**Ride-on play excavator, electrically powered**

**Who needs it and why**
- Play parks and fairgrounds want a machine on which a child digs real sand.
- A small workshop builds about 40 a year. Park staff look after them with hand tools.

**What it must do**
- The rider sits on it and swings, lifts, reaches and scoops by hand controls.
- Rider: up to 80 kg (800 N). Sitting surface no higher than 750 mm.
- Scoop: 7 kg of sand.
- Dig at ground level out to 2.0 m from the swing centre, and 0.4 m deep.
- Swing at least 100° in all, no faster than 20°/s.

**Limits**
- Standing area: 1.2 x 0.9 m. Tail within 750 mm of the swing centre.
- Mass: 250 kg.
- Life: ten years at 70,000 digging cycles a year.

**Site**
- Outdoors: rain, sand and sun.
- Earthed 230 V, 50 Hz supply; 1,100 W.
- On level loose sand it stands free: ordinary digging lifts no edge, with the seat full or empty.
- On hard ground the site's M12 anchors hold it.

**Safety**
- The site is fenced and attended. The attendant needs a stop outside the arm's sweep, and ride times from 2 to 8 minutes.
- 30 mA residual-current protection covers the whole supply cable.
- If power fails, the arm stays up. The attendant can lower it without power or tools.
- The rider's fingers must not reach moving parts around the seat and controls.

---

**Load cases**

- A full scoop at full stretch.
- A rider of 800 N who drops onto the seat, taken as 1,600 N.
- A bucket lip that catches while the rider keeps pulling.

The third case decides most. A light machine that stands free must give way at the arm before its base lifts.

**1. Oil moves the arm, because oil can yield**

Four electric screw drives could lift the load. They would need force limits, end switches and wiring across every joint, and a self-locking screw doesn't yield when the lip catches. Three cylinders and a slew motor on one hand valve need only relief valves, and the stroke ends stop the arm.

- The main relief opens at 20 bar. Boom and stick have their own: boom 10 bar up and 3 down, stick 10 in and 14 out.
- The pump gives 4 cm³ x 1,400 rpm = 5.6 l/min.
- It needs 4 cm³ x 20 bar / 2π = 1.3 Nm, and the 0.75 kW motor gives 5.1 Nm. A smaller motor would turn it; this one's weight is useful 480 mm behind the slew axis.

**2. The base sets how far it may swing**

The soles are 910 mm long and the base 790 wide. Straight ahead, the tipping edge is 455 mm from the axis. At 60° it is 395 / sin 60° = 456 mm; at 90° it would be only 395. So rubber buffers end the swing at 60° each side. Full rotation would also need a slip ring. Here two torsion-rated leads hang straight for 500 mm up the axis and twist 120° per metre at most.

**3. The slewing ring hides inside the base**

A 390 mm ring under the 226 mm tower would stand out 82 mm each side, in the sand. It lies in the base instead, and a neck of 100 x 8 mm tube carries the upper body through the deck. A split rubber ring shuts the gap.

A slew cylinder would be simpler, but 60° from its best position its lever is about half. A 200 cm³ orbital motor drives the ring 5:1.

- It gives 270 Nm at most, or 270 / 2.4 m = 112 N sideways at the outstretched lip.
- Even 700 Nm of unbalance on ground 2° off level asks only 24 Nm.
- A buffer at 230 mm radius takes 270 / 0.23 = 1,170 N.

**4. The arm is welded from cut plate**

The boom is a 3 mm box, 60 mm wide and about 110 deep at its knee. The cylinder's longest lever is 485 mm, so the boom lifts with 1,770 N x 0.485 = 858 Nm. That is 636 N at the tip and about 520 Nm at the knee, 820 mm back: 18 MPa. A mitred 60 x 60 x 3 tube would see 42 MPa and hold too, but its butt weld would lie at the highest moment, beside the cylinder's lugs. Cut side plates run through the knee in one piece, and four hoses run inside.

| Joint | Available | Needed |
|---|---|---|
| Boom | 1,770 N at 10 bar | 1,580 N with a full scoop (estimate) |
| Stick | 1,190 N at 14 bar | 980 N (estimate) |
| Bucket | 2,260 N x 59 mm = 133 Nm at the shortest lever, before hose losses | Scoop and sand, about 12 kg at 0.2 m: 24 Nm |

The boom is tightest near the top, where its lever falls to 287 mm. Pins of 16 and 20 mm run in greased bronze bushes. The bucket cylinder's eye sees 2,260 / (16 x 25) = 5.7 MPa.

**5. Steel under the rider, plastic against the rider**

The covers are HDPE, which doesn't rust: 5 mm thick at the tower, 6 mm at the seat. They don't carry the rider alone. The saddle rests on a padded plate over the oil tank, the pan on a 100 x 320 mm plate on a tube hoop. With 1,600 N spread over that plate the 20 x 2 tube sees 1,600 x 320 / 8 = 64 Nm, or 138 MPa.

**6. Levers that survive a hard pull**

A 200 N pull on a long lever's knob, 130 mm above its socket, gives 26 Nm. The 8 mm rod sees 520 MPa, so it is 42CrMo4, bent soft and then hardened, which yields at about 900 MPa. Its plain foot stands 32 mm deep in the socket, and a cross pin keeps it there and sets the crank's side.

**7. Fingers, power cuts and the attendant**

- The boom's foot is a round drum that fills its slot in the tower, with a rubber lip wiping it in front and another within 2 mm of it behind.
- Vents over the base's edge have 4 mm slots.
- Pilot-operated checks hold boom and stick. Two red quarter-turn knobs let them sink through an orifice.
- Key, emergency stop, start button and ride timer act on one contactor. The residual-current breaker sits in the mains plug, whose off button is the attendant's stop.

**Making 40 a year**

- Frames, arm and tank: laser-cut and folded sheet, welded; the doors are flat blanks. Pin holes are reamed after welding, because welding moves them.
- Ring seats: milled after welding, flat within 0.1 mm.
- Covers: rotomoulded as closed bodies, then routed open. Rounded edges and an even wall suit this.
- Pins, bushes, pistons, glands and rods: turned from bar; rods ground and hard-chromed.
- Treads, pads and neck seal: cut from EPDM sheet.
- Bought: ring, motors, pump, valve, switchgear, seals and hose fittings.

**Assembly**

1. Join ring seat, ring, turntable and slew motor; lift them into the base from below.
2. Lay the mains and earth leads; fit neck seal, base door and belly plate.
3. Screw the upper frame to the neck.
4. Fit switch box, valve, tank, power unit and seat hoop; lay the hoses.
5. Lower the covers; fit release valves, skirts, doors and levers.
6. Pin on boom, stick, bucket and cylinders, from the tower outward; the panel that fills the slot under the drum follows the boom.
7. Fill, bleed, set reliefs and throttles; test earthing, stops and releases.

Two doors in the tower reach the switchgear and the valve's fittings, and one in the base reaches the ring's grease nipple. The seat shell lifts off after three screws. This care needs only hand tools. Two jobs are slow: the tower cover comes off only after the boom, the release valves and the lever knobs, and the slew motor only after the upper body.

**Check against the brief**

| Target | Verdict |
|---|---|
| Rider 80 kg | Hoop met by estimate: all 1,600 N at its middle would double the bare tube's 138 MPa to 276, over S235's 235, but the plate welded along it brings that down to about 150. Saddle plate missed: 1,600 x 196 / 8 = 39 Nm gives 238 MPa in its 110 x 3 mm; it must be 5 mm thick, which sees 171 MPa even with all the load at its middle. Shell not shown, only estimated: all the load on one 100 mm spot at the pan's side may reach 19 MPa in a 5 mm wall, and the plastic bears 17. So its wall is 6 mm, for 19 x (5 / 6)² = 13 MPa, at a fifth more plastic. The pads under it are 4 mm thick, and its foot is routed back to 5 where rails and tail tab bear. In the sun HDPE bears less, so its warm strength has to be worked out, then tested before release |
| Sitting surface 750 mm | Met: 660 |
| 7 kg scoop | Met by estimate, with 12% spare at the boom; to be tested |
| Reach 2.0 m | Met: boom pin to lip is 2,160 mm from 793 high, so 2,009 + 243 = 2.25 m |
| Depth 0.4 m | Met: 0.50 m |
| Swing 100°, 20°/s | Angle met: 120°. Speed not shown: full flow gives 34°/s, so the throttle must hold 18 with cold and warm oil; to be tested |
| Standing area 1.2 x 0.9 m | Met: 1,079 x 790 mm, with the cable's gland |
| Tail 750 mm | Met: 675 |
| 250 kg | Estimates run from 190 to 220 kg, and 7 litres of oil add about 6; to be weighed |
| Ten years | Not shown: the neck's lower weld is the critical place, and its fatigue over 700,000 cycles has to be worked out, then tested |
| 230 V, 1,100 W | Met by estimate: the pump takes 1.3 Nm x 147 rad/s = 190 W of the motor's 750, and its losses, at most 1,150 - 750 = 400 W, make about 600; the draw is to be measured |
| Weather | To be tested |
| Stands free | By estimate the worst digging case keeps 1.14 times the tipping moment; to be tested |
| M12 anchors | Four 14 mm holes are there; the pull, about 1 kN each by estimate, bends a 3 mm sole 22 mm outside the wall; its strength has to be worked out, then tested |
| Stop, ride time, residual current | Met: plug button, on a 10 m cable; 1 to 10 minutes; 30 mA at the plug |
| Arm holds and can be lowered | By the valves chosen: a full scoop's 1,580 N / 1,963 mm² = 8 bar stays under the boom relief's 10; leakage and lowering are to be tested |
| Fingers | To be tested with probes. The arm's outer joints stay open: the fence doesn't keep the rider off them, so the rider's reach must be worked out, and guards added if needed |

Two tipping cases remain, and on sand the design misses both. A lip caught fast near full reach can lever the base up, and with the seat empty about 315 N hung on the outstretched bucket tips it. Fence and attendant alone don't cover these on sand; elsewhere the anchors do. Before release, plates buried in the sand and tied to the four anchor holes must be proved against both cases. Ordinary digging must still lift no edge without them. Their size, their depth and the strength of their ties have to be worked out; the model doesn't have these plates yet.

design.py (build123d, millimetres) builds the pieces and their assembly, and ends with product, the parts list, where each made piece names the folder of its shop programs. Its other words: bodies: what moves as one, the first standing still; joins: how the copies of a body hold; joints: a tree, each at 0 in the pose drawn; stops: copies that meet at the end of a range; loops: pins that close a linkage; couples: gears, screws, belts and cables; cables: drawn only; order: each copy with the way it comes from, and how far; show: about six seconds of the product at work; digs: goes into the ground; carries: the load of its use; yearly: how many are made in a year; spec: the ratings, loads, sizes and flows of such a product; drives: what moves each axis; tools: tool points with their payload. Part 1 of 4:

FILE: design.py
"""Ride-on electro-hydraulic play excavator. The upper body lies along x, its arm toward -x; the slew axis is z."""
import functools
import math
from collections import namedtuple

from build123d import *

# Sheet and plate. A corner is (x, y), or (x, y, radius) where it is rounded.
THIN, SHEET, PLATE, DECK_T, HEAVY = 2, 3, 6, 8, 12
BEND_R, THIN_R, ROLL_R = 4, 2.5, 25
CLEAR = {4: 4.5, 5: 5.5, 6: 6.6, 8: 9, 10: 11, 12: 13.5}  # clearance holes for metric screws
WELD_PLAY = 0.3  # of a boss or tube in its cut hole
EDGE_BREAK = 0.3  # brushed on the large blanks that a hand meets
RUN_PLAY, PRESS = 0.06, 0.06
PIN_PRESS = 0.04  # of the seat under a pin's head, which keeps the pin from turning in its lugs
CLOSE_IN = 0.04  # a bush is bored over size by what pressing closes it

# Base, along its own length
BASE_TURN = 23
BASE_L, BASE_W, BASE_H, BASE_CUT = 1050, 790, 230, 65
SIDE_Y = 350  # outer face of the side walls
SOLE_L, SOLE_W = 910, 100
ANCHOR_HOLE, ANCHOR_X, ANCHOR_EDGE = 14, 380, 23  # for the site's M12 anchors, outside the side walls
TREAD_W, TREAD_END, TREAD_Y = 55, 70, (-310, -240, -170, 170, 240, 310)
NECK_HOLE, NECK_SEAL_D, NECK_SEAL_T = 190, 220, 5
SIDE_HOLE, SIDE_HOLES = 7, [(100, 109), (171, 109)]  # in the left wall
BELLY_W, BELLY_LAP, BELLY_SCREW_AT, BELLY_SCREW_Y = BASE_W - 2 * SOLE_W - 2, 36, 22, (-240, 0, 240)
BELLY_HOLE, BELLY_DRAIN, BELLY_DRAIN_X = 8, 8, 380
TOW_HOLE, TOW_Y, TOW_Z = 12, 22, 153
INLET_Y, INLET_Z, INLET_HOLE = -110, 115, 20.5  # mains gland in the rear wall
MEMBER_X, MEMBER_LEG, MEMBER_T = 225, 50, 8  # angle 50 x 50 x 8
MEMBER_L = 2 * (SIDE_Y - SHEET)
SEAT_BOLT_X, SEAT_BOLT_Y, BASE_EARTH_Y = 245, (-80, 0, 80), -170
BASE_DOOR_Z, BASE_DOOR_SIZE = 130, (380, 180)  # to the slewing gear, in the right wall

# Slewing gear
SLEW_SWING = 60  # further round, the base would tip sooner over its side than over its end
RING_SEAT_Z, RING_SEAT_L, RING_SEAT_W, RING_SEAT_D, RING_SEAT_HOLE = 20, 530, 200, 360, 272
PILOT_H, PILOT_PLAY, PILOT_LEAD, RACE_GAP = 2, 0.1, 0.3, 0.2  # each race lies on a milled face and is centred by its step
SEAT_TOP = RING_SEAT_Z + HEAVY
RING_Z = SEAT_TOP - PILOT_H
RING_D, RING_RACE, RING_H, RING_STEP, RING_BALL = 390, 327, 30, 4, 10
RECESS_D, SPIGOT_D, TABLE_FACE_D = RING_RACE - RACE_GAP + PILOT_PLAY, RING_RACE + RACE_GAP - PILOT_PLAY, RING_D + 4
RING_BOLTS, RING_INNER_PCD, RING_OUTER_PCD, RING_TAP = 12, 302, 360, 22
MODULE, RING_TEETH, PINION_TEETH, BACKLASH = 3, 90, 18, 0.4
SLEW_RATIO = RING_TEETH / PINION_TEETH
PINION_Y = MODULE * (RING_TEETH - PINION_TEETH) / 2
PINION_FACE, PINION_HUB, PINION_HUB_D, PINION_WASHER = 28, 11, 40, 36
TABLE_Z = RING_Z + RING_STEP + RING_H - PILOT_H
TABLE_TOP = TABLE_Z + HEAVY
TABLE_CLAMP_R, TABLE_CLAMP_ANGLES = 140, (30, 150, 240, 300)  # holes that hold the turntable while it is faced
STOP_LUG_W, STOP_LUG_R, STOP_Y, STOP_Z = 28, 250, 230, 72
STOP_W, STOP_H, STOP_PAD, STOP_LAND = 56, 70, 52, 8
Buffer = namedtuple("Buffer", "d h plate thread stud")
BUFFER, MOUNT = Buffer(50, 30, 3, 10, 28), Buffer(30, 20, 2, 8, 20)  # the slew's stops and the motor's feet
STOP_X, BUFFER_AT = -STOP_LUG_W / 2 - PLATE - BUFFER.h, (0, STOP_Z - SEAT_TOP)
BEARER_L, BEARER_H, BEARER_AT = 44, RING_SEAT_Z - THIN - 1, 205  # keep the belly plate off the pinion and the cables
ORBIT_SPIGOT, ORBIT_BOLTS = 82.55, 106.4  # SAE A two-bolt flange
ORBIT_D, ORBIT_L, ORBIT_FLANGE, ORBIT_PAD, ORBIT_PORT = 86, 146, 18, 50, (22, 114)
ORBIT_SHAFT, ORBIT_KEY, ORBIT_KEY_TOP, ORBIT_SHOULDER = 25, 8, 15.8, 15  # DIN 6885 key 8 x 7
PINION_Z = TABLE_TOP - ORBIT_SHOULDER - PINION_FACE - PINION_HUB
NECK_D, NECK_WALL, NECK_PORT, NECK_PORT_Z = 100, 8, 25, 150
MAINS_D, EARTH_D = 10, 4  # the two leads that cross the slewing ring
CORD_CLIP_R, CORD_CLIP_TURNS, CORD_CLIP_SCREW, CORD_CLIP_T = 169, (45, 75), 13, 2.4  # their lower clips, away from the pinion
FLANGE_D, FLANGE_W, FLANGE_PCD, FLANGE_ANGLES = 184, 118, 152, (-30, 0, 30, 150, 180, 210)

# Covers
FLOOR_Z = 260  # top of the upper deck
BODY_Y, WALL, SEAT_WALL, EDGE_R = 113, 5, 6, 10  # the seat's wall bears the rider
TRIM = 12  # moulded on past each open edge, then routed off
NOSE_X, SEAM_X, SEAM_GAP, SADDLE_Z, TOWER_Z, TOWER_LEAN = -450, 104, 2, 620, 871, 3.6
TOWER_LINE = [(NOSE_X, 355), (-288, SADDLE_Z), (-282, 822), (-236, TOWER_Z), (-143, TOWER_Z), (-18, 782), (42, 774), (SEAM_X, SADDLE_Z + 7)]
CREASE_R, CUTTER_R = 100, 10.5
SLOT_Y, SLOT_Z, SLOT_DEPTH_X, SLOT_X, SLOT_FLOOR_Z = 62, 608, -258, -196, 820  # for the boom's drum; a finger has 25 behind the raised boom
NOSE_PANEL_W, NOSE_PANEL_H, NOSE_PANEL_LIP, NOSE_PANEL_R = 116, 111, 10, 6  # fills the slot under the drum, to within 3.5 of it
NOSE_SEAL_WALL, NOSE_SEAL_LEG, NOSE_SEAL_LIP, NOSE_SEAL_GRIP = 1.5, 6, 5.2, 0.4
NOSE_SCREW_AT, NOSE_SCREW_Y, NOSE_SPACER = (18, 80), 44, (4.3, 8, 8)
DRUM_SEAL_W, DRUM_SEAL_GRIP = 102, 0.5
NOTCH_Y, NOTCH_Z, NOTCH_X = 27, 385, -412  # for the foot lugs and two hoses
HATCH_X, HATCH_Y, HATCH_Z = (-8, 68), 76, 694  # for the valve
ACCESS_D, ACCESS_X = 68, -232  # to the boom pin, on the right side
DOOR_AT, DOOR_SIZE = (-160, 445), (260, 260)  # to the switch box and hoses, on the right side
PANEL_AT, PANEL_SIZE = (-67, 696), (210, 132)  # to the valve's fittings and adjuster; it carries the switches
DOOR_LAP = 20  # over the edge of a doorway; the screws stand in the middle of it
DOOR_HOLE, RIVET_HOLE, RIVET_HEAD = 7, 9, 1.5
COVER_SLEEVE, COVER_HOLE = (6.4, 9, WALL), 11  # the screws clamp steel sleeves, and the covers can grow in the sun
FLANK_X, FLANK_LEAN, FLANK_SPREAD = 214, 9, 35
RAMP_X, PAN_Z, BACK_Z = (254, 318), 660, 715
TAIL_FOOT, TAIL_TOP = (360, 296, 588, 618), (390, 272, 510, 553)  # front, half width, rear corner, rear middle
PAN_FOOT, PAN_TOP, PAN_X = (208, 498), (238, 524), 420  # half width and back of the seat's hollow; where it starts to curve
BUMPER_X, BUMPER_Y, BUMPER_Z, BUMPER_SLOPE = 640, 215, 335, 39
SWITCH_X, SWITCH_HOLE = (-26, 18, 62), 22.5  # IEC 60947 22 mm switches, along their panel
AIR_HOLE, AIR_PITCH, AIR_RINGS = 11, 15, 4  # the fan's inlet in the right wing
SKIRT_X, SKIRT_Z = (-446, 213), (238, 297)
SKIRT_SCREW_X, SKIRT_SCREW_Z = (-410, -164, 86, 147), 277

# Upper frame
DECK_Z = FLOOR_Z - DECK_T
DECK_LINE = [(NOSE_X + 1, BODY_Y, 10), (217, BODY_Y), (363, 215), (363, 294, 10), (584, 294, 10), (599, BUMPER_Y), (BUMPER_X, BUMPER_Y, 10)]
DECK_HOLE = 80
DECK_WINDOWS = [(-210, 0, 220, 110), (250, 0, 230, 190)]  # under the switch box and the tank, always over the base: middle and size
VENTS, VENT_SIZE, VENT_R = [(480, -245, 0), (480, 245, 0), (480, 50, 90)], (150, 60), 10  # in the wings and under the motor: middle and turn
SCREEN_SLOT, SCREEN_PITCH, SCREEN_SLOTS = (44, 4), 8, 16  # too narrow for a small child's finger
NECK_Z = TABLE_Z + 4
NECK_L = DECK_Z - 4 - NECK_Z
RAIL_X, RAIL_H = (-430, 380), 40
CHEEK_Y, WEB_T = 61, 4
CHEEK_X, RIB_H = -437, 30
WEB_LINE = [(-275, 712), (-278, SADDLE_Z), (-411, 400)]
VALVE_X, VALVE_Z, VALVE_PLATE_H = 2, 640, 128
HANGER_Y, HANGER_Z, HANGER_EDGE, LOOP_R = (14, 30), 545, 8, 42  # mains and earth hang from a tongue of the valve plate, and loop back down
CHEEK_LINE = [(CHEEK_X, FLOOR_Z), (95, FLOOR_Z), (95, 300, 10), (VALVE_X - PLATE, 420, 40), (VALVE_X - PLATE, 765), (-200, 825, 30), (-272, 825, 30), WEB_LINE[1], (CHEEK_X, 357, 10)]
CHEEK_WINDOWS = [[(-385, 310, 20), (-55, 310, 20), (-55, 425, 20), (-325, 425, 20)], [(-305, 465, 20), (-55, 465, 20), (-55, 738, 20), (-215, 738, 20), (-235, 600, 20)]]
DOOR_WINDOW = [*CHEEK_WINDOWS[0][:2], (-55, 630, 20), (-20, 665, 20), (-20, 738, 20), *CHEEK_WINDOWS[1][3:]]  # in the right cheek
TAB_W = 30

# Pivots: ground pins in bronze bushes
Pivot = namedtuple("Pivot", "pin seat bush boss length")
EYE, TIP, FOOT = Pivot(16, 20, 25, 34, 25), Pivot(20, 25, 20, 45, 63), Pivot(20, 25, 30, 45, 121)
SIDE_PLAY, END_PLAY, PIN_HEAD, PIN_END, PIN_SEAT = 0.5, 0.7, 4, 4, PLATE - 0.5
LUG_Y, FORK_Y = EYE.length / 2 + SIDE_PLAY, TIP.length / 2 + SIDE_PLAY
HEAD_D = {EYE: 24, TIP: 30}
CIRCLIP = {EYE: (15.2, 1, 1.1), TIP: (19, 1.2, 1.5)}  # DIN 471: groove, ring thickness, groove width; 1.5 for 1.3
GREASE_WAY, GREASE_CROSS, GREASE_TAP = 5, 3, 8
KEEPER_T, KEEPER_FLAT, KEEPER_X, KEEPER_W, KEEPER_SCREW = 4, 6.5, 31, 42, (22, 11)
FOOT_PIN_L = 2 * (CHEEK_Y + PLATE) + 8
FOOT_PIN_OUTLET = FOOT_PIN_L - 45  # the grease comes out between the bushes
KEEPER_SLOT = (2 * (CHEEK_Y + PLATE) - 0.5, KEEPER_T + 1)  # its start and width

# Boom, from its foot pin
BOOM_FOOT = (-243, 793)
BOOM_TIP, KNEE_TOP, KNEE_UNDER = (-1349, -7), (-524, 344), (-523, 217)
ARM_W, ROOT_DEPTH = 60, 90
DRUM_D, DRUM_W, DRUM_ARC = 140, 116, (25, 285)
DRUM_WINDOW, DRUM_WINDOW_W = (128, 176), 46
BAFFLE_X, BAFFLE_HOLE = -575, (46, 60)
DRAIN_D, DRAIN_AT = 6, 16  # under the tips of boom and stick
BOOM_RAM_FOOT, BOOM_RAM_HEAD = (-500, 277), (-529, 186)  # the first on the upper frame
STICK_RAM_FOOT = (-832, 278)
HOSE_SLOT_X, HOSE_SLOT = (-636, -1218), (64, 24)
CLIP_X, CLIP_W, CLIP_H, CLIP_L = -1200, 40, 13, 16

# Stick, from its pin; its front face lies along z
STICK_LEAN = 18
STICK_FRONT, STICK_TOP, STICK_TOP_REAR, STICK_HIP = -133, 150, -100, (-46, 5)
STICK_TIP = (STICK_FRONT + TIP.boss / 2, -602)
STICK_RAM_HEAD, BUCKET_RAM_FOOT = (-86, 168), (-197, -53)
FORK_FRONT, FORK_FOOT, FORK_R, FORK_THROAT = -112, (-58, -70), 28, (-78, 64)

# Bucket, from its pin; its top plate lies along x
BUCKET_TILT = 50
BUCKET_W, BUCKET_TOP, BUCKET_MOUTH = 170, -58, -3
BUCKET_RUNS = [(137, 180, BEND_R), (104, 270, ROLL_R), (137, 320, 80), (62, 23, 0)]  # length, heading, radius of the bend that follows
LIP_L, LIP_ANGLE, LIP_LAND = 38, 25, 1.5
BUCKET_CHEEK = [(67, -199, 8), (2, -120, 20)]
BUCKET_RAM_HEAD = (-135, -21)  # its cylinder closes 11 short of dead centre
DOUBLER_X = (-131, -5)  # under the top plate

# Cylinders, along z from the foot pin
Ram = namedtuple("Ram", "bore tube rod closed stub")
BOOM_RAM, ARM_RAM = Ram(50, 60, 25, 594, 28), Ram(40, 50, 20, 430, 6)
EYE_FOOT, STUB_D, CAP_T, CAP_SPIGOT = 21, 36, 10, 3
SOCKET_D, SOCKET_L, ROD_THREAD, ROD_THREAD_L, SOCKET_TAP, FINE = 25, 45, 16, 22, 26, 1.5
GLAND_GAP, COLLAR, GLAND_L, GLAND_THREAD_L, RELIEF = 2, 8, 28, 12, 3.15
GLAND_RING_AT, GUIDE_L, GUIDE_WALL, SEAL_W, SEAL_H, WIPER_H, LAND_PLAY = 19, 20, 5, 4, 5, 4, 0.4
SPANNER_HOLE, SPANNER_DEPTH = 4, 5
CORD, CORD_GROOVE, CORD_DEPTH, SEAL_LEAD = 3, 4.15, 2.45, 3  # O-rings
PISTON_L, PISTON_BOSS, PISTON_BORE, PISTON_LAND, PISTON_PLAY = 22, 6, 14, 3, 0.3
BAND_W, BAND_T, BAND_AT = 8, 1.5, 11
NUT_THREAD, NUT_ROOM = 12, 12
SEAT_CORD, SEAT_FLOOR, SEAT_GROOVE, SEAT_AT, SEAT_LEAD = 1.5, 11.6, 2, 22, (0.5, 1.5)  # the O-ring between rod and piston
PORT_D, PORT_BOSS_D, PORT_H, PORT_SINK, PORT_WAY = 20, 19.8, 13, 2.2, 5
PORT_TAP = 13
PORT_RELIEF, CAP_LEAD = (6, 0.7, 2), (0.5, 1.5)  # width, depth and flanks; depth and length
OIL_BAR, LIFT_BAR, LOWER_BAR, CROWD_BAR, REACH_BAR = 20, 10, 3, 10, 14  # the main relief valve, and those in the two ports of boom and stick
G14, G38, G34 = (13.157, 1.337), (16.662, 1.337), (26.441, 1.814)  # ISO 228 G1/4, G3/8 and G3/4: diameter and pitch
Hose = namedtuple("Hose", "d bore port ring flats rise tail")  # with the sizes of its banjo
DN6, DN10 = Hose(10, 6.4, G14, 19, 16, 7.5, 28), Hose(16, 10, G38, 26, 22, 11, 34)
FITTING_L, FITTING_NUT = 54, (24, 14)  # its swivel nut stands clear of the valve plate

# Valve and levers
VALVE_D, VALVE_Y, VALVE_H = 58, 70, 188
SPOOL_Y, WORK_PORT_Z, END_PORT_Z = (-42, -14, 14, 42), (50, 82), 60  # ports
VALVE_BOLT_Y, VALVE_BOLT_Z = 46, (12, 116)
LEVER_PIVOT, LEVER_SWING, LEVER_HUB, LEVER_HEEL = (58, 168), 15, 13, 20
CARTRIDGE_Z, RELIEF_AT = (14, 34), (12, 22)
RELEASE_Z, RELEASE_THREAD, RELEASE_NOSE, RELEASE_DEPTH = 108, (19.05, 1.588, 12), 12.7, 28  # SAE 08 cavity, 3/4-16 UNF
RELEASE_HEX, RELEASE_STEM, RELEASE_KNOB, RELEASE_TURN = (22, 8), 6, (26, 14), 90
LEVER_SEAT, SOCKET_H = 15, 47  # a lever's plain foot stands between these heights in its socket
LEVER_PLAY, LEVER_ROOM, LEVER_LEAD = 0.1, 0.2, 0.5  # round the foot and under it; chamfers of rod and socket
LEVER_PIN_D, LEVER_PIN_L, LEVER_PIN_AT = 2.5, 12, 5  # ISO 8752 spring pin across the foot's end
LEVER_PIN_WALL, LEVER_PIN_TAPER, LEVER_PIN_SLOT = 0.5, 0.5, 0.3
LEVER_D, KNOB_THREAD = 8, 18
Lever = namedtuple("Lever", "height crank")
LEVER_LONG, LEVER_SHORT = Lever(143, 28), Lever(93, 12)  # cranked outward, 25 between the knobs
CRANK_Z, CRANK_ANGLE, CRANK_R = 43, 25, 16
KNOB_L, KNOB_D, KNOB_NECK, KNOB_TAP = 50, 26, 16, 22

# Power unit and tank
MOTOR_X, MOTOR_Y = 480, -20
MOTOR_H, MOTOR_FEET, MOTOR_FOOT_Z, MOTOR_FOOT_T = 80, 125, (50, 150), 10  # IEC 80 B34
MOTOR_FLANGE, MOTOR_PCD, MOTOR_SPIGOT, MOTOR_SHAFT, MOTOR_SHAFT_L = 120, 100, 80, 19, 40
MOTOR_D, MOTOR_L, MOTOR_BOX, MOTOR_BOX_TOP = 156, 237, 98, 124
MOTOR_Z = FLOOR_Z + MOUNT.h + MOTOR_H
DUCT_LAP, DUCT_WALL, DUCT_GAP = 15, 2, 3  # from the fan's cowl to the right wing
BELL_L, BELL_BORE, BELL_END, BELL_RECESS, BELL_COUNTERBORE = 80, 66, 10, 4, 11
PUMP_PILOT, PUMP_BOLTS, PUMP_SHAFT, PUMP_KEY = 50.8, 82.55, 12.7, 3.18  # SAE AA two-bolt flange; the coupling's hub passes its pilot
PUMP_SIZE, PUMP_FLANGE, PUMP_PORT_Z, PUMP_TAP = (54, 70, 78), 10, 44, (17, 22)
COUPLING_D, JAW_L, MOTOR_HUB_L, PUMP_HUB_L, MOTOR_KEY, SET_SCREW_L = 40, 12, 25, 16, 6, 10
TANK_X, TANK_W, TANK_H, TANK_FOOT, TANK_FLOOR = (125, 370), 192, 185, 28, 7
TANK_SCREW_OUT, TANK_SCREW_Y = 17, 75
FILTER_AT, BREATHER_AT, STRAINER_AT, OIL_DRAIN_AT = (272, 55), (335, -50), (315, 64), (-35, 31)
BOSS_D, BOSS_SPIGOT, BOSS_H = 40, 34, 12
HOOP_X, HOOP_Y, HOOP_D, HOOP_WALL, HOOP_R = 380, 160, 20, 2, 50
HOOP_FOOT, HOOP_SCREW, SEAT_PLATE, PAD_T = (40, 80), 27, (110, 202), 4
PAN_PLATE, PAN_PLATE_FRONT, PAN_PLATE_T, SEAT_PLATE_R = (100, 320), 260, 4, 15  # on the hoop, under the seat's hollow
PAN_PLATE_Z = PAN_Z - SEAT_WALL - PAD_T - PAN_PLATE_T
LEG_X, LEG_W, LEG_Z = 182, 80, FLOOR_Z + TANK_H - 20  # under the saddle
SADDLE_PLATE_Z = SADDLE_Z - SEAT_WALL - PAD_T - SHEET
HOOP_H = PAN_PLATE_Z - HOOP_D / 2 - FLOOR_Z - PLATE

# Switch box: its back on the left cheek, its lid toward the door, its glands downward
BOX_SIZE, BOX_WALL, BOX_SCREW_X, BOX_POST, BOX_FLAP = (200, 160, 92), 3, 79, 7, (150, 60, 6)
GLAND_X, GLAND_Z, CABLE_GLAND = (-28, 6, 40, 74), 34, 20  # motor, switches, earth, mains
DIN_W, DIN_H = 35, 7.5  # EN 60715 top-hat rail
Unit = namedtuple("Unit", "width ways pitch")
UNITS = {"Breaker": Unit(45, 3, 14), "Contactor": Unit(36, 4, 9), "Timer": Unit(18, 2, 9), "Power supply": Unit(18, 2, 9), "Terminal block": Unit(54, 8, 5.2)}
GEAR_HALF, GEAR_ROW, GEAR_SHOULDER = 44, 34, 51  # half a unit's height, and its terminal screws
EARTH_AT, EARTH_FLANGE, EARTH_STUD = [(-20, -50), (-20, 50)], (14, 2), 12
LOCK_WASHER, WIDE_WASHER = (6.4, 11, 0.7), (6.4, 18, 1.6)
PLUG_AT = (172, -1087)  # the cable's end

LOW, HIGH = (Align.CENTER, Align.CENTER, Align.MIN), (Align.CENTER, Align.CENTER, Align.MAX)


# Geometry that several pieces share

def tan(angle):
    return math.tan(math.radians(angle))


def polar(length, angle, start=(0, 0)):
    return start[0] + length * math.cos(math.radians(angle)), start[1] + length * math.sin(math.radians(angle))


def heading(a, b):
    return math.degrees(math.atan2(b[1] - a[1], b[0] - a[0]))


def tangent(point, centre, radius, side):
    """Where a line from the point touches the circle; side 1 is anticlockwise from the point."""
    return polar(radius, heading(centre, point) + side * math.degrees(math.acos(radius / math.dist(point[:2], centre))), centre)


def at_x(a, b, x):
    return x, a[1] + (b[1] - a[1]) * (x - a[0]) / (b[0] - a[0])


def short_of(end, start, gap):
    return polar(gap, heading(end, start), end)


def outline(corners):
    with BuildSketch() as face:
        Polygon(*[c[:2] for c in corners], align=None)
        for x, y, radius in [c for c in corners if len(c) > 2 and c[2]]:
            fillet(face.vertices().sort_by_distance((x, y, 0))[0], radius)
    return face.sketch


def faces_of(line, t, r):
    """Both faces of a folded sheet: it lies to the left of the line, and r is the inner radius of its bends."""
    ways = [Vector(polar(1, heading(a, b))) for a, b in zip(line, line[1:])]
    near, far = [], []
    for corner, a, b in zip(line, [ways[0], *ways], [*ways, ways[-1]]):
        turn, inner = a.cross(b).Z, corner[2] if len(corner) > 2 else r
        radii = (0, 0) if abs(turn) < 1e-9 else (inner + t, inner) if turn > 0 else (inner, inner + t)
        across = t / (1 + a.dot(b))
        near.append((*corner[:2], radii[0]))
        far.append((corner[0] - (a.Y + b.Y) * across, corner[1] + (a.X + b.X) * across, radii[1]))
    return near, far


def section(line, t, r=BEND_R):
    near, far = faces_of(line, t, r)
    return outline(near + far[::-1])


def lug(corners, centre, radius, hole):
    """A plate that runs anticlockwise through the corners and then round a pin."""
    start, end = tangent(corners[-1], centre, radius, 1), tangent(corners[0], centre, radius, -1)
    sweep = (heading(centre, end) - heading(centre, start)) % 360
    with BuildSketch() as face:
        with BuildLine():
            Polyline(end, *[c[:2] for c in corners], start)
            CenterArc(centre, radius, heading(centre, start), sweep)
        make_face()
        for x, y, r in [c for c in corners if len(c) > 2]:
            fillet(face.vertices().sort_by_distance((x, y, 0))[0], r)
        with Locations(centre):
            Circle(hole / 2, mode=Mode.SUBTRACT)
    return face.sketch


def ring_line(bore, outside, length, lead=0.5):
    """Half section of a ring with all four edges broken."""
    a, b = bore / 2, outside / 2
    return [(a + lead, 0), (b - lead, 0), (b, lead), (b, length - lead), (b - lead, length), (a + lead, length), (a, length - lead), (a, lead)]


def groove(floor, rim, start, width):
    return outline([(floor / 2, start), (rim / 2, start), (rim / 2, start + width), (floor / 2, start + width)])


def gear(teeth, root, tip, thinning=0.0, first=0.0):
    """Involute teeth at 20 degrees, between two radii."""
    pitch = MODULE * teeth / 2
    base = pitch * math.cos(math.radians(20))
    roll = lambda r: math.degrees(math.tan(math.acos(base / r)) - math.acos(base / r))
    half = lambda r: 90 / teeth - math.degrees(thinning / 2 / pitch) + roll(pitch) - roll(max(r, base))
    foot = max(root, base)
    radii = [foot + (tip - foot) * k / 4 for k in range(5)]
    edges = []
    for angle in [first + 360 * k / teeth for k in range(teeth)]:
        rise, fall = ([Vector(polar(r, angle + side * half(r))) for r in radii] for side in (-1, 1))
        a, b, c = (Vector(polar(root, angle + turn)) for turn in (-half(root), half(root), 360 / teeth - half(root)))
        edges += [Edge.make_spline(rise), Edge.make_line(rise[-1], fall[-1]), Edge.make_spline(fall[::-1]), Edge.make_line(b, c)]
        if root < base:
            edges += [Edge.make_line(a, rise[0]), Edge.make_line(fall[0], b)]
    return Face(Wire(edges))


def tapped(d, thread, drilled, pitch=1):
    """A blind tapped hole that runs down from z = 0 and ends in the drill's point."""
    core = (d - pitch) / 2
    with BuildPart() as hole:
        with BuildSketch(Plane.XZ):
            Polygon((0, 0), (d / 2, 0), (d / 2, -thread), (core, -thread), (core, -drilled), (0, -drilled - core * tan(31)), align=None)
        revolve(axis=Axis.Z)
    return hole.part


def on_slope(a, b, x):
    """The plane that lies on a plate from a to b, at x."""
    x, z = at_x(a, b, x)
    return Plane((x, 0, z), x_dir=(b[0] - a[0], 0, b[1] - a[1]), z_dir=(a[1] - b[1], 0, b[0] - a[0]))


def creases(body):
    """The edges at which two faces meet at an angle."""
    sides = {}
    for face in body.faces():
        for edge in face.edges():
            sides.setdefault(edge, []).append(face.normal_at(edge @ 0.5))
    return [edge for edge, normals in sides.items() if len(normals) == 2 and normals[0].get_angle(normals[1]) > 10]


def rims(plate):
    """The outline of a flat piece, on both its faces."""
    faces = plate.faces().sort_by(Axis.Z)
    return [*faces[0].outer_wire().edges(), *faces[-1].outer_wire().edges()]


# Base

def base_line(end_z, grow=0):
    """The crawler outline, from the rear over the deck to the front."""
    x, top, cut = BASE_L / 2 + grow, BASE_H + grow, BASE_CUT + grow * (1 - tan(22.5))
    rear = [(x, end_z)] if end_z else [(x - cut + SHEET, SHEET), (x, cut)]
    rear += [(x, top - cut), (x - cut, top)]
    return rear + [(-u, z) for u, z in rear[::-1]]


SKIN_LINE, TREAD_LINE = base_line(0), base_line(TREAD_END, THIN)
BELLY_SEATS = [Rot(0, 0, turn) * Pos(BASE_L / 2 - BASE_CUT, y) * Rot(0, 135, 0) * Pos(-BELLY_SCREW_AT, 0) for turn in (0, 180) for y in BELLY_SCREW_Y]
BELLY_X = BASE_L / 2 - BASE_CUT + (RIVET_HEAD + THIN) * math.sqrt(2)
BELLY_LINE = [polar(BELLY_LAP, 135, (-BELLY_X, 0)), (-BELLY_X, 0), (BELLY_X, 0), polar(BELLY_LAP, 45, (BELLY_X, 0))]


def door_screws(size):
    return [Pos(x * (size[0] - DOOR_LAP) / 2, y * (size[1] - DOOR_LAP) / 2) for x in (-1, 1) for y in (-1, 1)]


def doorway(size):
    return size[0] - 2 * DOOR_LAP, size[1] - 2 * DOOR_LAP


def door(size, switches=()):
    with BuildPart() as plate:
        with BuildSketch():
            RectangleRounded(*size, DOOR_LAP / 2)
            with Locations(*door_screws(size)):
                Circle(DOOR_HOLE / 2, mode=Mode.SUBTRACT)
            for x in switches:
                with Locations((x, 0)):
                    Circle(SWITCH_HOLE / 2, mode=Mode.SUBTRACT)
        extrude(amount=THIN)
        chamfer(rims(plate), EDGE_BREAK)
    return plate.part


def make_base_skin():
    with BuildPart() as skin:
        extrude(Plane.XZ * section(SKIN_LINE, SHEET), BASE_W / 2, both=True)
        chamfer(creases(skin.part), EDGE_BREAK)
        with Locations((0, 0, BASE_H)):
            Hole(NECK_HOLE / 2, SHEET)
        with Locations(*[Plane.YZ.offset(-BASE_L / 2) * Pos(y, TOW_Z) for y in (-TOW_Y, TOW_Y)]):
            Cylinder(TOW_HOLE / 2, 2 * SHEET, mode=Mode.SUBTRACT)
        with Locations(Plane.YZ.offset(BASE_L / 2) * Pos(INLET_Y, INLET_Z)):
            Cylinder(INLET_HOLE / 2, 2 * SHEET, mode=Mode.SUBTRACT)
        with Locations(*BELLY_SEATS):
            Cylinder(RIVET_HOLE / 2, 3 * SHEET, mode=Mode.SUBTRACT)
    return skin.part


def side_outline():
    inside = faces_of(SKIN_LINE, SHEET, BEND_R)[1]
    foot = inside[1][0] - inside[1][1] + SHEET
    return outline([(foot, SHEET), *inside[1:-1], (-foot, SHEET)])


def make_base_side():
    with BuildPart() as side:
        with BuildSketch():
            add(side_outline())
            with Locations(*SIDE_HOLES):
                Circle(SIDE_HOLE / 2, mode=Mode.SUBTRACT)
        extrude(amount=SHEET)
    return side.part


def make_door_side():
    with BuildPart() as side:
        with BuildSketch():
            add(side_outline())
            with Locations((0, BASE_DOOR_Z)):
                RectangleRounded(*doorway(BASE_DOOR_SIZE), CUTTER_R, mode=Mode.SUBTRACT)
                with Locations(*door_screws(BASE_DOOR_SIZE)):
                    Circle(RIVET_HOLE / 2, mode=Mode.SUBTRACT)
        extrude(amount=SHEET)
    return side.part


def make_base_door():
    return door(BASE_DOOR_SIZE)


def make_belly_plate():
    """Shuts the base between its soles; the turned-up ends keep its screws off the ground."""
    with BuildPart() as plate:
        extrude(Plane.XZ * section(BELLY_LINE, THIN, THIN_R), BELLY_W / 2, both=True)
        chamfer(creases(plate.part), EDGE_BREAK)
        with Locations(*[place * Pos(0, 0, RIVET_HEAD) for place in BELLY_SEATS]):
            Cylinder(BELLY_HOLE / 2, 3 * THIN, mode=Mode.SUBTRACT)
        with GridLocations(2 * BELLY_DRAIN_X, 0, 2, 1):
            Cylinder(BELLY_DRAIN / 2, THIN, align=LOW, mode=Mode.SUBTRACT)
    return plate.part


def make_neck_seal():
    """Half of the ring that keeps sand and rain out of the base."""
    with BuildPart() as seal:
        with BuildSketch():
            Circle(NECK_SEAL_D / 2)
            Circle(NECK_D / 2 + 0.3, mode=Mode.SUBTRACT)
            split(bisect_by=Plane.YZ.offset(0.1))
        extrude(amount=NECK_SEAL_T)
    return seal.part


def make_track_sole():
    with BuildPart() as sole:
        with BuildSketch():
            RectangleRounded(SOLE_L, SOLE_W, 3)
            with Locations((0, SOLE_W / 2 - ANCHOR_EDGE)), GridLocations(2 * ANCHOR_X, 0, 2, 1):
                Circle(ANCHOR_HOLE / 2, mode=Mode.SUBTRACT)
        extrude(amount=SHEET)
        chamfer(rims(sole), EDGE_BREAK)
    return sole.part


def make_tread_strip():
    with BuildPart() as strip:
        extrude(Plane.XZ * section(TREAD_LINE, THIN, BEND_R + SHEET), TREAD_W / 2, both=True)
    return strip.part


MEMBER_THREADS = [(x, MEMBER_X + MEMBER_LEG - SEAT_BOLT_X) for x in SEAT_BOLT_Y]


def make_cross_member():
    with BuildPart() as member:
        leg, t = MEMBER_LEG, MEMBER_T
        extrude(Plane.YZ * outline([(0, 0), (leg, 0), (leg, t), (t, t), (t, leg), (0, leg)]), MEMBER_L / 2, both=True)
        with Locations(*[(*place, t) for place in MEMBER_THREADS]):
            Hole(8 / 2)  # M8
    return member.part


# Slewing gear

CORD_CLIP_SEATS = [Rot(0, 0, turn) * Pos(0, -CORD_CLIP_R) for turn in CORD_CLIP_TURNS]
CORD_CLIP_HOLES = [polar(CORD_CLIP_SCREW, turn, polar(CORD_CLIP_R, turn - 90)) for turn in CORD_CLIP_TURNS]
SEAT_BOLTS = [(x, y) for x in (-SEAT_BOLT_X, SEAT_BOLT_X) for y in SEAT_BOLT_Y]
STOP_SIDES = [(Rot(0, 0, side * (SLEW_SWING - 90)), side) for side in (-1, 1)]
TABLE_CLAMPS = [polar(TABLE_CLAMP_R, angle) for angle in TABLE_CLAMP_ANGLES]


def make_ring_seat():
    wall = RECESS_D / 2
    with BuildPart() as seat:
        with BuildSketch() as plan:
            Circle(RING_SEAT_D / 2)
            Rectangle(RING_SEAT_L, RING_SEAT_W)
            with Locations(*[turn * Pos(STOP_X - HEAVY / 2, side * STOP_Y / 2) for turn, side in STOP_SIDES]):
                Rectangle(STOP_W, STOP_Y + STOP_W + 2 * STOP_LAND)  # ears for the stops
            fillet(plan.vertices().filter_by(lambda v: abs(v.X) + abs(v.Y) > 1), 8)
            Circle(RING_SEAT_HOLE / 2, mode=Mode.SUBTRACT)
            with PolarLocations(RING_INNER_PCD / 2, RING_BOLTS):
                Circle(CLEAR[10] / 2, mode=Mode.SUBTRACT)
            with Locations(*SEAT_BOLTS):
                Circle(CLEAR[8] / 2, mode=Mode.SUBTRACT)
            with Locations(*CORD_CLIP_HOLES):
                Circle(4 / 2, mode=Mode.SUBTRACT)  # M4
        extrude(amount=HEAVY)
        with BuildSketch(Plane.XZ.shift_origin((0, 0, HEAVY))):  # the inner race's seat, flat within 0.1, and its pilot
            Polygon((0, 0), (0, -PILOT_H), (wall, -PILOT_H), (wall, -PILOT_LEAD), (wall + PILOT_LEAD, 0), align=None)
        revolve(axis=Axis.Z, mode=Mode.SUBTRACT)
    return seat.part


def make_stop_bracket():
    with BuildPart() as bracket:
        with BuildSketch():
            add(outline([(-STOP_W / 2, 0), (STOP_W / 2, 0), (STOP_W / 2, STOP_H, 8), (-STOP_W / 2, STOP_H, 8)]))
            with Locations(BUFFER_AT):
                Circle(BUFFER.thread / 2, mode=Mode.SUBTRACT)
        extrude(amount=HEAVY)
    return bracket.part


def make_stop_pad():
    """On each flank of the turntable's lug: it meets the whole face of a buffer."""
    with BuildPart() as pad:
        with BuildSketch():
            RectangleRounded(STOP_PAD, STOP_PAD, 8)
        extrude(amount=PLATE)
    return pad.part


def make_bearer():
    with BuildPart() as bearer:
        Box(BEARER_L, BEARER_H, PLATE, align=(Align.CENTER, Align.MAX, Align.MIN))
    return bearer.part


def make_ring_inner():
    with BuildPart() as ring:
        Cylinder((RING_RACE - RACE_GAP) / 2, RING_H, align=LOW)
        with Locations((0, 0, (RING_H + RING_STEP) / 2)):
            Torus(RING_RACE / 2, RING_BALL / 2 + 0.05, mode=Mode.SUBTRACT)  # raceway
        with PolarLocations(RING_INNER_PCD / 2, RING_BOLTS):
            Cylinder(10 / 2, RING_TAP, align=LOW, mode=Mode.SUBTRACT)
        pitch = MODULE * RING_TEETH / 2
        extrude(gear(RING_TEETH, pitch - 0.8 * MODULE, pitch + 1.25 * MODULE, first=180 / RING_TEETH), RING_H, dir=(0, 0, 1), mode=Mode.SUBTRACT)
    return ring.part


RING_NIPPLE = Pos(0, RING_D / 2, (RING_H - RING_STEP) / 2) * Rot(-90, 0, 0)


def make_ring_outer():
    with BuildPart() as ring:
        revolve(Plane.XZ * outline(ring_line(RING_RACE + RACE_GAP, RING_D, RING_H)), Axis.Z)
        with Locations((0, 0, (RING_H - RING_STEP) / 2)):
            Torus(RING_RACE / 2, RING_BALL / 2)  # the row of balls
        with Locations((0, 0, RING_H)), PolarLocations(RING_OUTER_PCD / 2, RING_BOLTS, 180 / RING_BOLTS):
            Cylinder(10 / 2, RING_TAP, align=HIGH, mode=Mode.SUBTRACT)
        with Locations(RING_NIPPLE):
            add(tapped(6, GREASE_TAP, (RING_D - RING_RACE - RING_BALL) / 2), mode=Mode.SUBTRACT)  # greases the raceway
    return ring.part


def turntable_plate():
    """As it is cut, before it is faced."""
    with BuildPart() as table:
        with BuildSketch() as plan:
            Circle(RING_D / 2)
            Rectangle(STOP_LUG_R, STOP_LUG_W, align=(Align.MIN, Align.CENTER))
            fillet(plan.vertices().filter_by(lambda v: v.X > 0), 4)
            Circle((NECK_D + WELD_PLAY) / 2, mode=Mode.SUBTRACT)
            with PolarLocations(RING_OUTER_PCD / 2, RING_BOLTS, 180 / RING_BOLTS):
                Circle(CLEAR[10] / 2, mode=Mode.SUBTRACT)
            with Locations(*TABLE_CLAMPS):
                Circle(CLEAR[10] / 2, mode=Mode.SUBTRACT)
            with PolarLocations(PINION_Y, 3, 210, 180):
                Circle(35, mode=Mode.SUBTRACT)  # the teeth are greased through these, from the base's door
            with Locations((0, PINION_Y)):
                Circle(ORBIT_SPIGOT / 2, mode=Mode.SUBTRACT)
                with GridLocations(ORBIT_BOLTS, 0, 2, 1):
                    Circle(12 / 2, mode=Mode.SUBTRACT)  # M12
        extrude(amount=HEAVY)
    return table.part


def make_turntable():
    wall, rim = SPIGOT_D / 2, TABLE_FACE_D / 2
    with BuildPart() as table:
        add(turntable_plate())
        with BuildSketch(Plane.XZ):  # the outer race's seat, flat within 0.1, and its pilot
            Polygon((wall - PILOT_LEAD, 0), (rim, 0), (rim, PILOT_H), (wall, PILOT_H), (wall, PILOT_LEAD), align=None)
        revolve(axis=Axis.Z, mode=Mode.SUBTRACT)
    return table.part


def make_neck():
    with BuildPart() as neck:
        Cylinder(NECK_D / 2, NECK_L, align=LOW)
        Hole(NECK_D / 2 - NECK_WALL)
        with Locations((0, 0, NECK_PORT_Z - NECK_Z)):
            Cylinder(NECK_PORT / 2, 2 * NECK_D, rotation=(0, 90, 0), mode=Mode.SUBTRACT)  # for the slew hoses
    return neck.part


FLANGE_BOLTS = [polar(FLANGE_PCD / 2, angle) for angle in FLANGE_ANGLES]


def make_neck_flange():
    with BuildPart() as flange:
        with BuildSketch():
            Circle(FLANGE_D / 2)
            Rectangle(FLANGE_D + 1, FLANGE_W, mode=Mode.INTERSECT)  # the slew motor passes a flat
            Circle((NECK_D + WELD_PLAY) / 2, mode=Mode.SUBTRACT)
            with Locations(*FLANGE_BOLTS):
                Circle(10 / 2, mode=Mode.SUBTRACT)  # M10
        extrude(amount=HEAVY)
    return flange.part


def make_slew_motor():
    with BuildPart() as motor:
        with BuildSketch():
            Circle(ORBIT_D / 2 + 4)
            SlotCenterToCenter(ORBIT_BOLTS, 26)
            with GridLocations(ORBIT_BOLTS, 0, 2, 1):
                Circle(CLEAR[12] / 2, mode=Mode.SUBTRACT)
        extrude(amount=ORBIT_FLANGE)
        Cylinder((ORBIT_SPIGOT - RUN_PLAY) / 2, 7, align=HIGH)
        Cylinder(ORBIT_D / 2, ORBIT_L, align=LOW)
        with Locations((0, ORBIT_PAD / 2, ORBIT_PORT[1])):
            Box(70, ORBIT_PAD, 40)
        with Locations(*[Plane.XZ.offset(-ORBIT_PAD) * Pos(x, ORBIT_PORT[1]) for x in (-ORBIT_PORT[0], ORBIT_PORT[0])]):
            Cylinder(G14[0] / 2, PORT_TAP, align=LOW, mode=Mode.SUBTRACT)
        Cylinder(15.05, 160, mode=Mode.SUBTRACT)
    return motor.part


def make_slew_shaft():
    end = ORBIT_SHOULDER + PINION_FACE + PINION_HUB - 0.5
    with BuildPart() as shaft:
        with Locations((0, 0, -ORBIT_SHOULDER)):
            Cylinder(15, ORBIT_SHOULDER + 79.9, align=LOW)
        Cylinder(ORBIT_SHAFT / 2 - 0.01, end, align=HIGH)
        with Locations((0, 0, 3 - end)):
            Box(ORBIT_KEY_TOP - 0.3, ORBIT_KEY - 0.04, 32, align=(Align.MIN, Align.CENTER, Align.MIN))
        with Locations((0, 0, -end)):
            Cylinder(8 / 2, 20, align=LOW, mode=Mode.SUBTRACT)  # M8
    return shaft.part


def make_pinion():
    pitch = MODULE * PINION_TEETH / 2
    with BuildPart() as pinion:
        extrude(Pos(0, 0, PINION_HUB) * gear(PINION_TEETH, pitch - 1.25 * MODULE, pitch + MODULE, BACKLASH), PINION_FACE, dir=(0, 0, 1))
        Cylinder(PINION_HUB_D / 2, PINION_HUB, align=LOW)
        Hole(ORBIT_SHAFT / 2)
        Box(ORBIT_KEY_TOP, ORBIT_KEY, 100, align=(Align.MIN, Align.CENTER, Align.CENTER), mode=Mode.SUBTRACT)
    return pinion.part


def make_pinion_washer():
    with BuildPart() as washer:
        Cylinder(PINION_WASHER / 2, SHEET, align=LOW)
        Hole(CLEAR[8] / 2)
    return washer.part


# Upper frame

MOUNTS = [(MOTOR_X + x, MOTOR_Y + y) for x in (-MOTOR_FEET / 2, MOTOR_FEET / 2) for y in MOTOR_FOOT_Z]
TANK_SCREWS = [(x, y) for x in (TANK_X[0] - TANK_SCREW_OUT, TANK_X[1] + TANK_SCREW_OUT) for y in (-TANK_SCREW_Y, TANK_SCREW_Y)]
HOOP_SCREWS = [(HOOP_X, y + step) for y in (-HOOP_Y, HOOP_Y) for step in (-HOOP_SCREW, HOOP_SCREW)]
BOX_SCREWS = [(DOOR_AT[0] + x, DOOR_AT[1]) for x in (-BOX_SCREW_X, BOX_SCREW_X)]
DECK_THREADS = MOUNTS + TANK_SCREWS + HOOP_SCREWS
VENT_SEATS = [Pos(x, y) * Rot(0, 0, turn) for x, y, turn in VENTS]
HANGER_SCREWS = [(y + side * CORD_CLIP_SCREW, HANGER_Z - VALVE_Z) for y, side in zip(HANGER_Y, (-1, 1))]
KEEPER_SCREWS = [(KEEPER_SCREW[0], z) for z in (-KEEPER_SCREW[1], KEEPER_SCREW[1])]
KEEPER_THREADS = [(BOOM_FOOT[0] + x, BOOM_FOOT[1] + z) for x, z in KEEPER_SCREWS]
VALVE_BOLTS = [(y, z) for y in (-VALVE_BOLT_Y, VALVE_BOLT_Y) for z in VALVE_BOLT_Z]
WEB_FACE = on_slope(WEB_LINE[1], WEB_LINE[0], WEB_LINE[1][0]).location
NOSE_SEATS = [WEB_FACE * Pos(up, y) for up in NOSE_SCREW_AT for y in (-NOSE_SCREW_Y, NOSE_SCREW_Y)]

def make_upper_deck():
    with BuildPart() as deck:
        with BuildSketch():
            add(outline([(c[0], -c[1], *c[2:]) for c in DECK_LINE] + DECK_LINE[::-1]))
            Circle(DECK_HOLE / 2, mode=Mode.SUBTRACT)
            with Locations(*FLANGE_BOLTS):
                Circle(CLEAR[10] / 2, mode=Mode.SUBTRACT)
            with Locations(*VENT_SEATS):
                RectangleRounded(*VENT_SIZE, VENT_R, mode=Mode.SUBTRACT)  # the warm air leaves by these and the windows
            for x, y, length, width in DECK_WINDOWS:
                with Locations((x, y)):
                    RectangleRounded(length, width, 20, mode=Mode.SUBTRACT)
            with Locations(*DECK_THREADS):
                Circle(8 / 2, mode=Mode.SUBTRACT)  # M8
        extrude(amount=DECK_T)
        chamfer(rims(deck), EDGE_BREAK)
    return deck.part


def make_deck_screen():
    """Welded into a vent, flush with the deck's underside: these swing out over the base's edge, and nothing may reach in."""
    with BuildPart() as screen:
        with BuildSketch():
            RectangleRounded(VENT_SIZE[0] - WELD_PLAY, VENT_SIZE[1] - WELD_PLAY, VENT_R)
            with GridLocations(SCREEN_PITCH, 0, SCREEN_SLOTS, 1):
                SlotOverall(*SCREEN_SLOT, rotation=90, mode=Mode.SUBTRACT)
        extrude(amount=SHEET)
    return screen.part


def make_deck_rail():
    with BuildPart() as rail:
        with BuildSketch():
            add(outline([(RAIL_X[0], 0), (RAIL_X[1], 0), (RAIL_X[1], RAIL_H, 20), (RAIL_X[0], RAIL_H, 5)]))
            with Locations(*[(x, SKIRT_SCREW_Z - FLOOR_Z) for x in SKIRT_SCREW_X]):
                Circle(6 / 2, mode=Mode.SUBTRACT)  # M6
        extrude(amount=PLATE)
    return rail.part


def make_tail_tab():
    with BuildPart() as tab:
        with BuildSketch():
            add(outline([(-TAB_W / 2, 0), (TAB_W / 2, 0), (TAB_W / 2, TAB_W, 5), (-TAB_W / 2, TAB_W, 5)]))
            with Locations((0, SKIRT_SCREW_Z - FLOOR_Z)):
                Circle(6 / 2, mode=Mode.SUBTRACT)  # M6
        extrude(amount=PLATE)
    return tab.part


def cheek(windows, thread, screws):
    with BuildPart() as plate:
        with BuildSketch():
            add(outline(CHEEK_LINE))
            for window in windows:
                add(outline(window), mode=Mode.SUBTRACT)
            with Locations(BOOM_FOOT):
                Circle(FOOT.pin / 2, mode=Mode.SUBTRACT)
            with Locations(*screws):
                Circle(thread / 2, mode=Mode.SUBTRACT)
        extrude(amount=PLATE)
    return plate.part


def make_tower_cheek():
    """The left one: its cross bar carries the switch box."""
    return cheek(CHEEK_WINDOWS, 5, BOX_SCREWS)


def make_door_cheek():
    """The right one: open behind both doors, and tapped for the keeper."""
    return cheek([DOOR_WINDOW], 6, KEEPER_THREADS)


def make_front_web():
    with BuildPart() as web:
        extrude(Plane.XZ * section(WEB_LINE, WEB_T, PLATE), CHEEK_Y, both=True)
        with Locations(*NOSE_SEATS):
            Cylinder(4 / 2, 3 * WEB_T, mode=Mode.SUBTRACT)  # M4
    return web.part


def make_valve_plate():
    (near, z), (far, _) = HANGER_SCREWS
    near, far, foot = near - HANGER_EDGE, far + HANGER_EDGE, z - HANGER_EDGE
    with BuildPart() as plate:
        with BuildSketch():
            RectangleRounded(2 * VALVE_Y + 8, VALVE_PLATE_H, 3, align=(Align.CENTER, Align.MIN))
            add(outline([(near, foot, 5), (far, foot, 5), (far, 0), (near, 0)]))  # the tongue for the leads' upper clips
            with Locations(*HANGER_SCREWS):
                Circle(4 / 2, mode=Mode.SUBTRACT)  # M4
            with Locations((0, sum(WORK_PORT_Z) / 2)):
                RectangleRounded(2 * SPOOL_Y[-1] + 24, WORK_PORT_Z[1] - WORK_PORT_Z[0] + 32, 6, mode=Mode.SUBTRACT)
            with Locations(*VALVE_BOLTS):
                Circle(CLEAR[8] / 2, mode=Mode.SUBTRACT)
        extrude(amount=PLATE)
    return plate.part


def make_foot_lug():
    x, z = BOOM_RAM_FOOT
    with BuildPart() as plate:
        extrude(lug([(NOSE_X + 1, FLOOR_Z), (x + 170, FLOOR_Z), (x + 170, z), (x + 130, z + EYE.boss / 2, 20)], BOOM_RAM_FOOT, EYE.boss / 2, EYE.pin), PLATE)
    return plate.part


RIB_W = CHEEK_Y - LUG_Y - PLATE


def make_nose_rib():
    """Hands the boom cylinder's thrust from a foot lug to a cheek."""
    with BuildPart() as rib:
        Box(RIB_W, RIB_H, PLATE, align=(Align.CENTER, Align.MIN, Align.MIN))
    return rib.part


def make_skirt():
    with BuildPart() as skirt:
        with BuildSketch():
            with Locations((sum(SKIRT_X) / 2, sum(SKIRT_Z) / 2)):
                RectangleRounded(SKIRT_X[1] - SKIRT_X[0], SKIRT_Z[1] - SKIRT_Z[0], 2)
            with Locations(*[(x, SKIRT_SCREW_Z) for x in SKIRT_SCREW_X]):
                Circle(CLEAR[6] / 2, mode=Mode.SUBTRACT)
        extrude(amount=SHEET)
        chamfer(rims(skirt), EDGE_BREAK)
    return skirt.part



def leaning_side(x, z, y_at, z_at, lean):
    """The plane of a right-hand wall that leans in from (y_at, z_at)."""
    return Plane((x, y_at - (z - z_at) * tan(lean), z), x_dir=(-1, 0, 0), z_dir=(0, 1, tan(lean)))


MOULD_Z = FLOOR_Z - TRIM
ACCESS = leaning_side(ACCESS_X, BOOM_FOOT[1], BODY_Y, SADDLE_Z, TOWER_LEAN)
DOOR = Pos(DOOR_AT[0], BODY_Y, DOOR_AT[1]) * Rot(-90, 0, 0)
PANEL = leaning_side(*PANEL_AT, BODY_Y, SADDLE_Z, TOWER_LEAN).location
TOWER_DOORS = [(DOOR, DOOR_SIZE), (PANEL, PANEL_SIZE)]
DOOR_SCREWS = [place * screw for place, size in TOWER_DOORS for screw in door_screws(size)]
WING_LEAN = math.degrees(math.atan2(TAIL_FOOT[1] - TAIL_TOP[1], BACK_Z - MOULD_Z))
AIR_INLET = leaning_side(MOTOR_X, MOTOR_Z, TAIL_FOOT[1], MOULD_Z, WING_LEAN).location
AIR_HOLES = [AIR_INLET * Pos(polar(AIR_PITCH * row, 60, (AIR_PITCH * column, 0)))
             for row in range(-AIR_RINGS, AIR_RINGS + 1) for column in range(-AIR_RINGS, AIR_RINGS + 1) if abs(row + column) <= AIR_RINGS]


@functools.cache
def tower_body():
    """The tower as it leaves the mould."""
    rear = at_x(*TOWER_LINE[-2:], SEAM_X + TRIM + 4)
    side = [(NOSE_X, MOULD_Z), *[(*corner, 1.5 * EDGE_R) for corner in (*TOWER_LINE[:-1], rear)], (rear[0], MOULD_Z)]
    half = [(BODY_Y, MOULD_Z - 1), (BODY_Y, SADDLE_Z, CREASE_R), (BODY_Y - (TOWER_Z + 1 - SADDLE_Z) * tan(TOWER_LEAN), TOWER_Z + 1)]
    with BuildPart() as body:
        extrude(Plane.XZ * outline(side), BODY_Y, both=True)
        extrude(Plane.YZ * outline(half + [(-c[0], *c[1:]) for c in half[::-1]]), 10 - NOSE_X, both=True, mode=Mode.INTERSECT)  # it narrows above the crease
        fillet([edge for edge in creases(body.part) if edge.center().Z > MOULD_Z + 1], EDGE_R)
    return body.part


def make_tower_cover():
    with BuildPart() as cover:
        add(tower_body())
        add(offset(tower_body(), -WALL, mode=Mode.PRIVATE), mode=Mode.SUBTRACT)
        split(bisect_by=Plane.XY.offset(FLOOR_Z))
        split(bisect_by=Plane.YZ.offset(SEAM_X), keep=Keep.BOTTOM)
        for floor, y, z, high in ((SLOT_DEPTH_X, SLOT_Y, SLOT_Z, 300), (NOTCH_X, NOTCH_Y, NOTCH_Z - 150, 150)):
            with BuildSketch(Plane.YZ.offset(floor)):
                with Locations((0, z + high / 2)):
                    RectangleRounded(2 * y, high, CUTTER_R)
            extrude(amount=-80, mode=Mode.SUBTRACT)
        for floor, y, (front, back) in ((SLOT_FLOOR_Z, SLOT_Y, (SLOT_X - 100, SLOT_X)), (HATCH_Z, HATCH_Y, HATCH_X)):
            with BuildSketch(Plane.XY.offset(floor)):
                with Locations(((front + back) / 2, 0)):
                    RectangleRounded(back - front, 2 * y, CUTTER_R)
            extrude(amount=120, mode=Mode.SUBTRACT)
        with Locations(ACCESS):
            Cylinder(ACCESS_D / 2, 4 * WALL, mode=Mode.SUBTRACT)
        for place, size in TOWER_DOORS:
            with BuildSketch(place):
                RectangleRounded(*doorway(size), CUTTER_R)
            extrude(amount=2 * WALL, both=True, mode=Mode.SUBTRACT)
        with Locations(*DOOR_SCREWS):
            Cylinder(RIVET_HOLE / 2, 4 * WALL, mode=Mode.SUBTRACT)
        with Locations(*[(x, 0, SKIRT_SCREW_Z) for x in SKIRT_SCREW_X if x < SEAM_X]):
            Cylinder(COVER_HOLE / 2, 3 * BODY_Y, rotation=(90, 0, 0), mode=Mode.SUBTRACT)
    return cover.part


def make_service_door():
    return door(DOOR_SIZE)


def make_switch_panel():
    return door(PANEL_SIZE, SWITCH_X)


NOSE_TOP, NOSE_FOLD = ((spot.X, spot.Z) for spot in [(WEB_FACE * Pos(up, 0, NOSE_SPACER[2] + THIN)).position for up in (NOSE_PANEL_H, 0)])
NOSE_LINE = [NOSE_TOP, NOSE_FOLD, polar(NOSE_PANEL_LIP, heading(TOWER_LINE[1], TOWER_LINE[0]), NOSE_FOLD)]


def make_nose_panel():
    with BuildPart() as panel:
        extrude(Plane.XZ * section(NOSE_LINE, THIN, THIN), NOSE_PANEL_W / 2, both=True)
        fillet(panel.edges().filter_by(GeomType.LINE).filter_by(lambda edge: edge.length < 2 * THIN).sort_by(Axis.Z)[:2], NOSE_PANEL_R)
        with Locations(*[place * Pos(0, 0, NOSE_SPACER[2]) for place in NOSE_SEATS]):
            Cylinder(CLEAR[4] / 2, 3 * THIN, mode=Mode.SUBTRACT)
    return panel.part


@functools.cache
def seat_body():
    """The seat as it leaves the mould."""
    front = SEAM_X + SEAM_GAP - TRIM
    flank = BODY_Y + (PAN_X - FLANK_X) * tan(FLANK_SPREAD)
    with BuildPart() as body:
        with BuildSketch(Plane.XY.offset(MOULD_Z)):
            Polygon((0, -BODY_Y), (FLANK_X, -BODY_Y), (PAN_X, -flank), (PAN_X, flank), (FLANK_X, BODY_Y), (0, BODY_Y), align=None)
        extrude(amount=BACK_Z - MOULD_Z, dir=(tan(FLANK_LEAN), 0, 1))
        side = [(front, MOULD_Z), (PAN_X, MOULD_Z), (PAN_X, PAN_Z), (RAMP_X[1], PAN_Z), (RAMP_X[0], SADDLE_Z), (front, SADDLE_Z)]
        extrude(Plane.XZ * outline(side), flank, both=True, mode=Mode.INTERSECT)  # saddle and flanks
        for z, (x, y, corner, middle) in ((MOULD_Z, TAIL_FOOT), (BACK_Z, TAIL_TOP)):
            with BuildSketch(Plane.XY.offset(z)):
                with BuildLine():
                    Polyline((corner, -y), (x, -y), (x, y), (corner, y))
                    ThreePointArc((corner, y), (middle, 0), (corner, -y))
                make_face()
        loft(ruled=True)  # tail
        bumper = [(BUMPER_X - 90, MOULD_Z), (BUMPER_X, MOULD_Z), (BUMPER_X, BUMPER_Z), (BUMPER_X - 90, BUMPER_Z + 90 * tan(BUMPER_SLOPE))]
        extrude(Plane.XZ * outline(bumper), BUMPER_Y, both=True)
        for z, (y, back) in ((PAN_Z, PAN_FOOT), (BACK_Z, PAN_TOP)):
            with BuildSketch(Plane.XY.offset(z)):
                with BuildLine():
                    Polyline((PAN_X, -y), (RAMP_X[1] + 12, -y), (RAMP_X[1] + 12, y), (PAN_X, y))
                    Bezier((PAN_X, y), (back - 10, y), (back, 0.75 * y), (back, 0))
                    Bezier((back, 0), (back, -0.75 * y), (back - 10, -y), (PAN_X, -y))
                make_face()
        loft(ruled=True, mode=Mode.SUBTRACT)  # the hollow that the child sits in
        fillet([edge for edge in creases(body.part) if edge.center().Z > MOULD_Z + 1 and edge.center().X > front + 1], EDGE_R)
    return body.part


def make_seat_shell():
    with BuildPart() as shell:
        add(seat_body())
        offset(amount=-SEAT_WALL, openings=[shell.faces().sort_by(Axis.Z)[0], shell.faces().sort_by(Axis.X)[0]])
        split(bisect_by=Plane.XY.offset(FLOOR_Z))
        split(bisect_by=Plane.YZ.offset(SEAM_X + SEAM_GAP))
        with BuildSketch(Plane.XY.offset(MOULD_Z)):
            with Locations((BUMPER_X - WALL, 0)):
                RectangleRounded(BUMPER_X - WALL, 2 * (BODY_Y - WALL), CUTTER_R, align=(Align.MAX, Align.CENTER))
        extrude(amount=TRIM + RAIL_H + 2, mode=Mode.SUBTRACT)  # the foot is routed back where rails and tail tab bear
        with Locations((SKIRT_SCREW_X[-1], 0, SKIRT_SCREW_Z)):
            Cylinder(COVER_HOLE / 2, 3 * BODY_Y, rotation=(90, 0, 0), mode=Mode.SUBTRACT)
        with Locations((BUMPER_X, 0, SKIRT_SCREW_Z)):
            Cylinder(COVER_HOLE / 2, 4 * WALL, rotation=(0, 90, 0), mode=Mode.SUBTRACT)
        with Locations(*AIR_HOLES):
            Cylinder(AIR_HOLE / 2, 4 * WALL, mode=Mode.SUBTRACT)
    return shell.part


# Seat support, tank and power unit

def make_seat_hoop():
    with BuildPart() as hoop:
        with BuildLine(Plane.YZ) as path:
            FilletPolyline((-HOOP_Y, 0), (-HOOP_Y, HOOP_H), (HOOP_Y, HOOP_H), (HOOP_Y, 0), radius=HOOP_R)
        with BuildSketch():
            with Locations((0, -HOOP_Y)):
                Circle(HOOP_D / 2)
                Circle(HOOP_D / 2 - HOOP_WALL, mode=Mode.SUBTRACT)
        sweep(path=path.line)
    return hoop.part


def make_hoop_foot():
    with BuildPart() as foot:
        with BuildSketch():
            RectangleRounded(*HOOP_FOOT, 5)
            Circle(4, mode=Mode.SUBTRACT)  # vents the tube
            with GridLocations(0, 2 * HOOP_SCREW, 1, 2):
                Circle(CLEAR[8] / 2, mode=Mode.SUBTRACT)
        extrude(amount=PLATE)
    return foot.part


def seat_slab(thickness):
    with BuildPart() as slab:
        with BuildSketch():
            RectangleRounded(*SEAT_PLATE, SEAT_PLATE_R)
        extrude(amount=thickness)
    return slab.part


def make_seat_plate():
    return seat_slab(SHEET)


def make_seat_pad():
    return seat_slab(PAD_T)


def pan_slab(thickness):
    """Wide enough for a rider who drops onto one side of the seat; its front corners follow the shell's flanks."""
    x, y, front = PAN_PLATE[0] / 2, PAN_PLATE[1] / 2, PAN_PLATE_FRONT / 2
    half = [(-x, front), ((y - front) / tan(FLANK_SPREAD) - x, y), (x, y)]
    with BuildPart() as slab:
        with BuildSketch():
            add(outline([(u, -v, SEAT_PLATE_R) for u, v in half] + [(u, v, SEAT_PLATE_R) for u, v in half[::-1]]))
        extrude(amount=thickness)
    return slab.part


def make_pan_plate():
    return pan_slab(PAN_PLATE_T)


def make_pan_pad():
    return pan_slab(PAD_T)
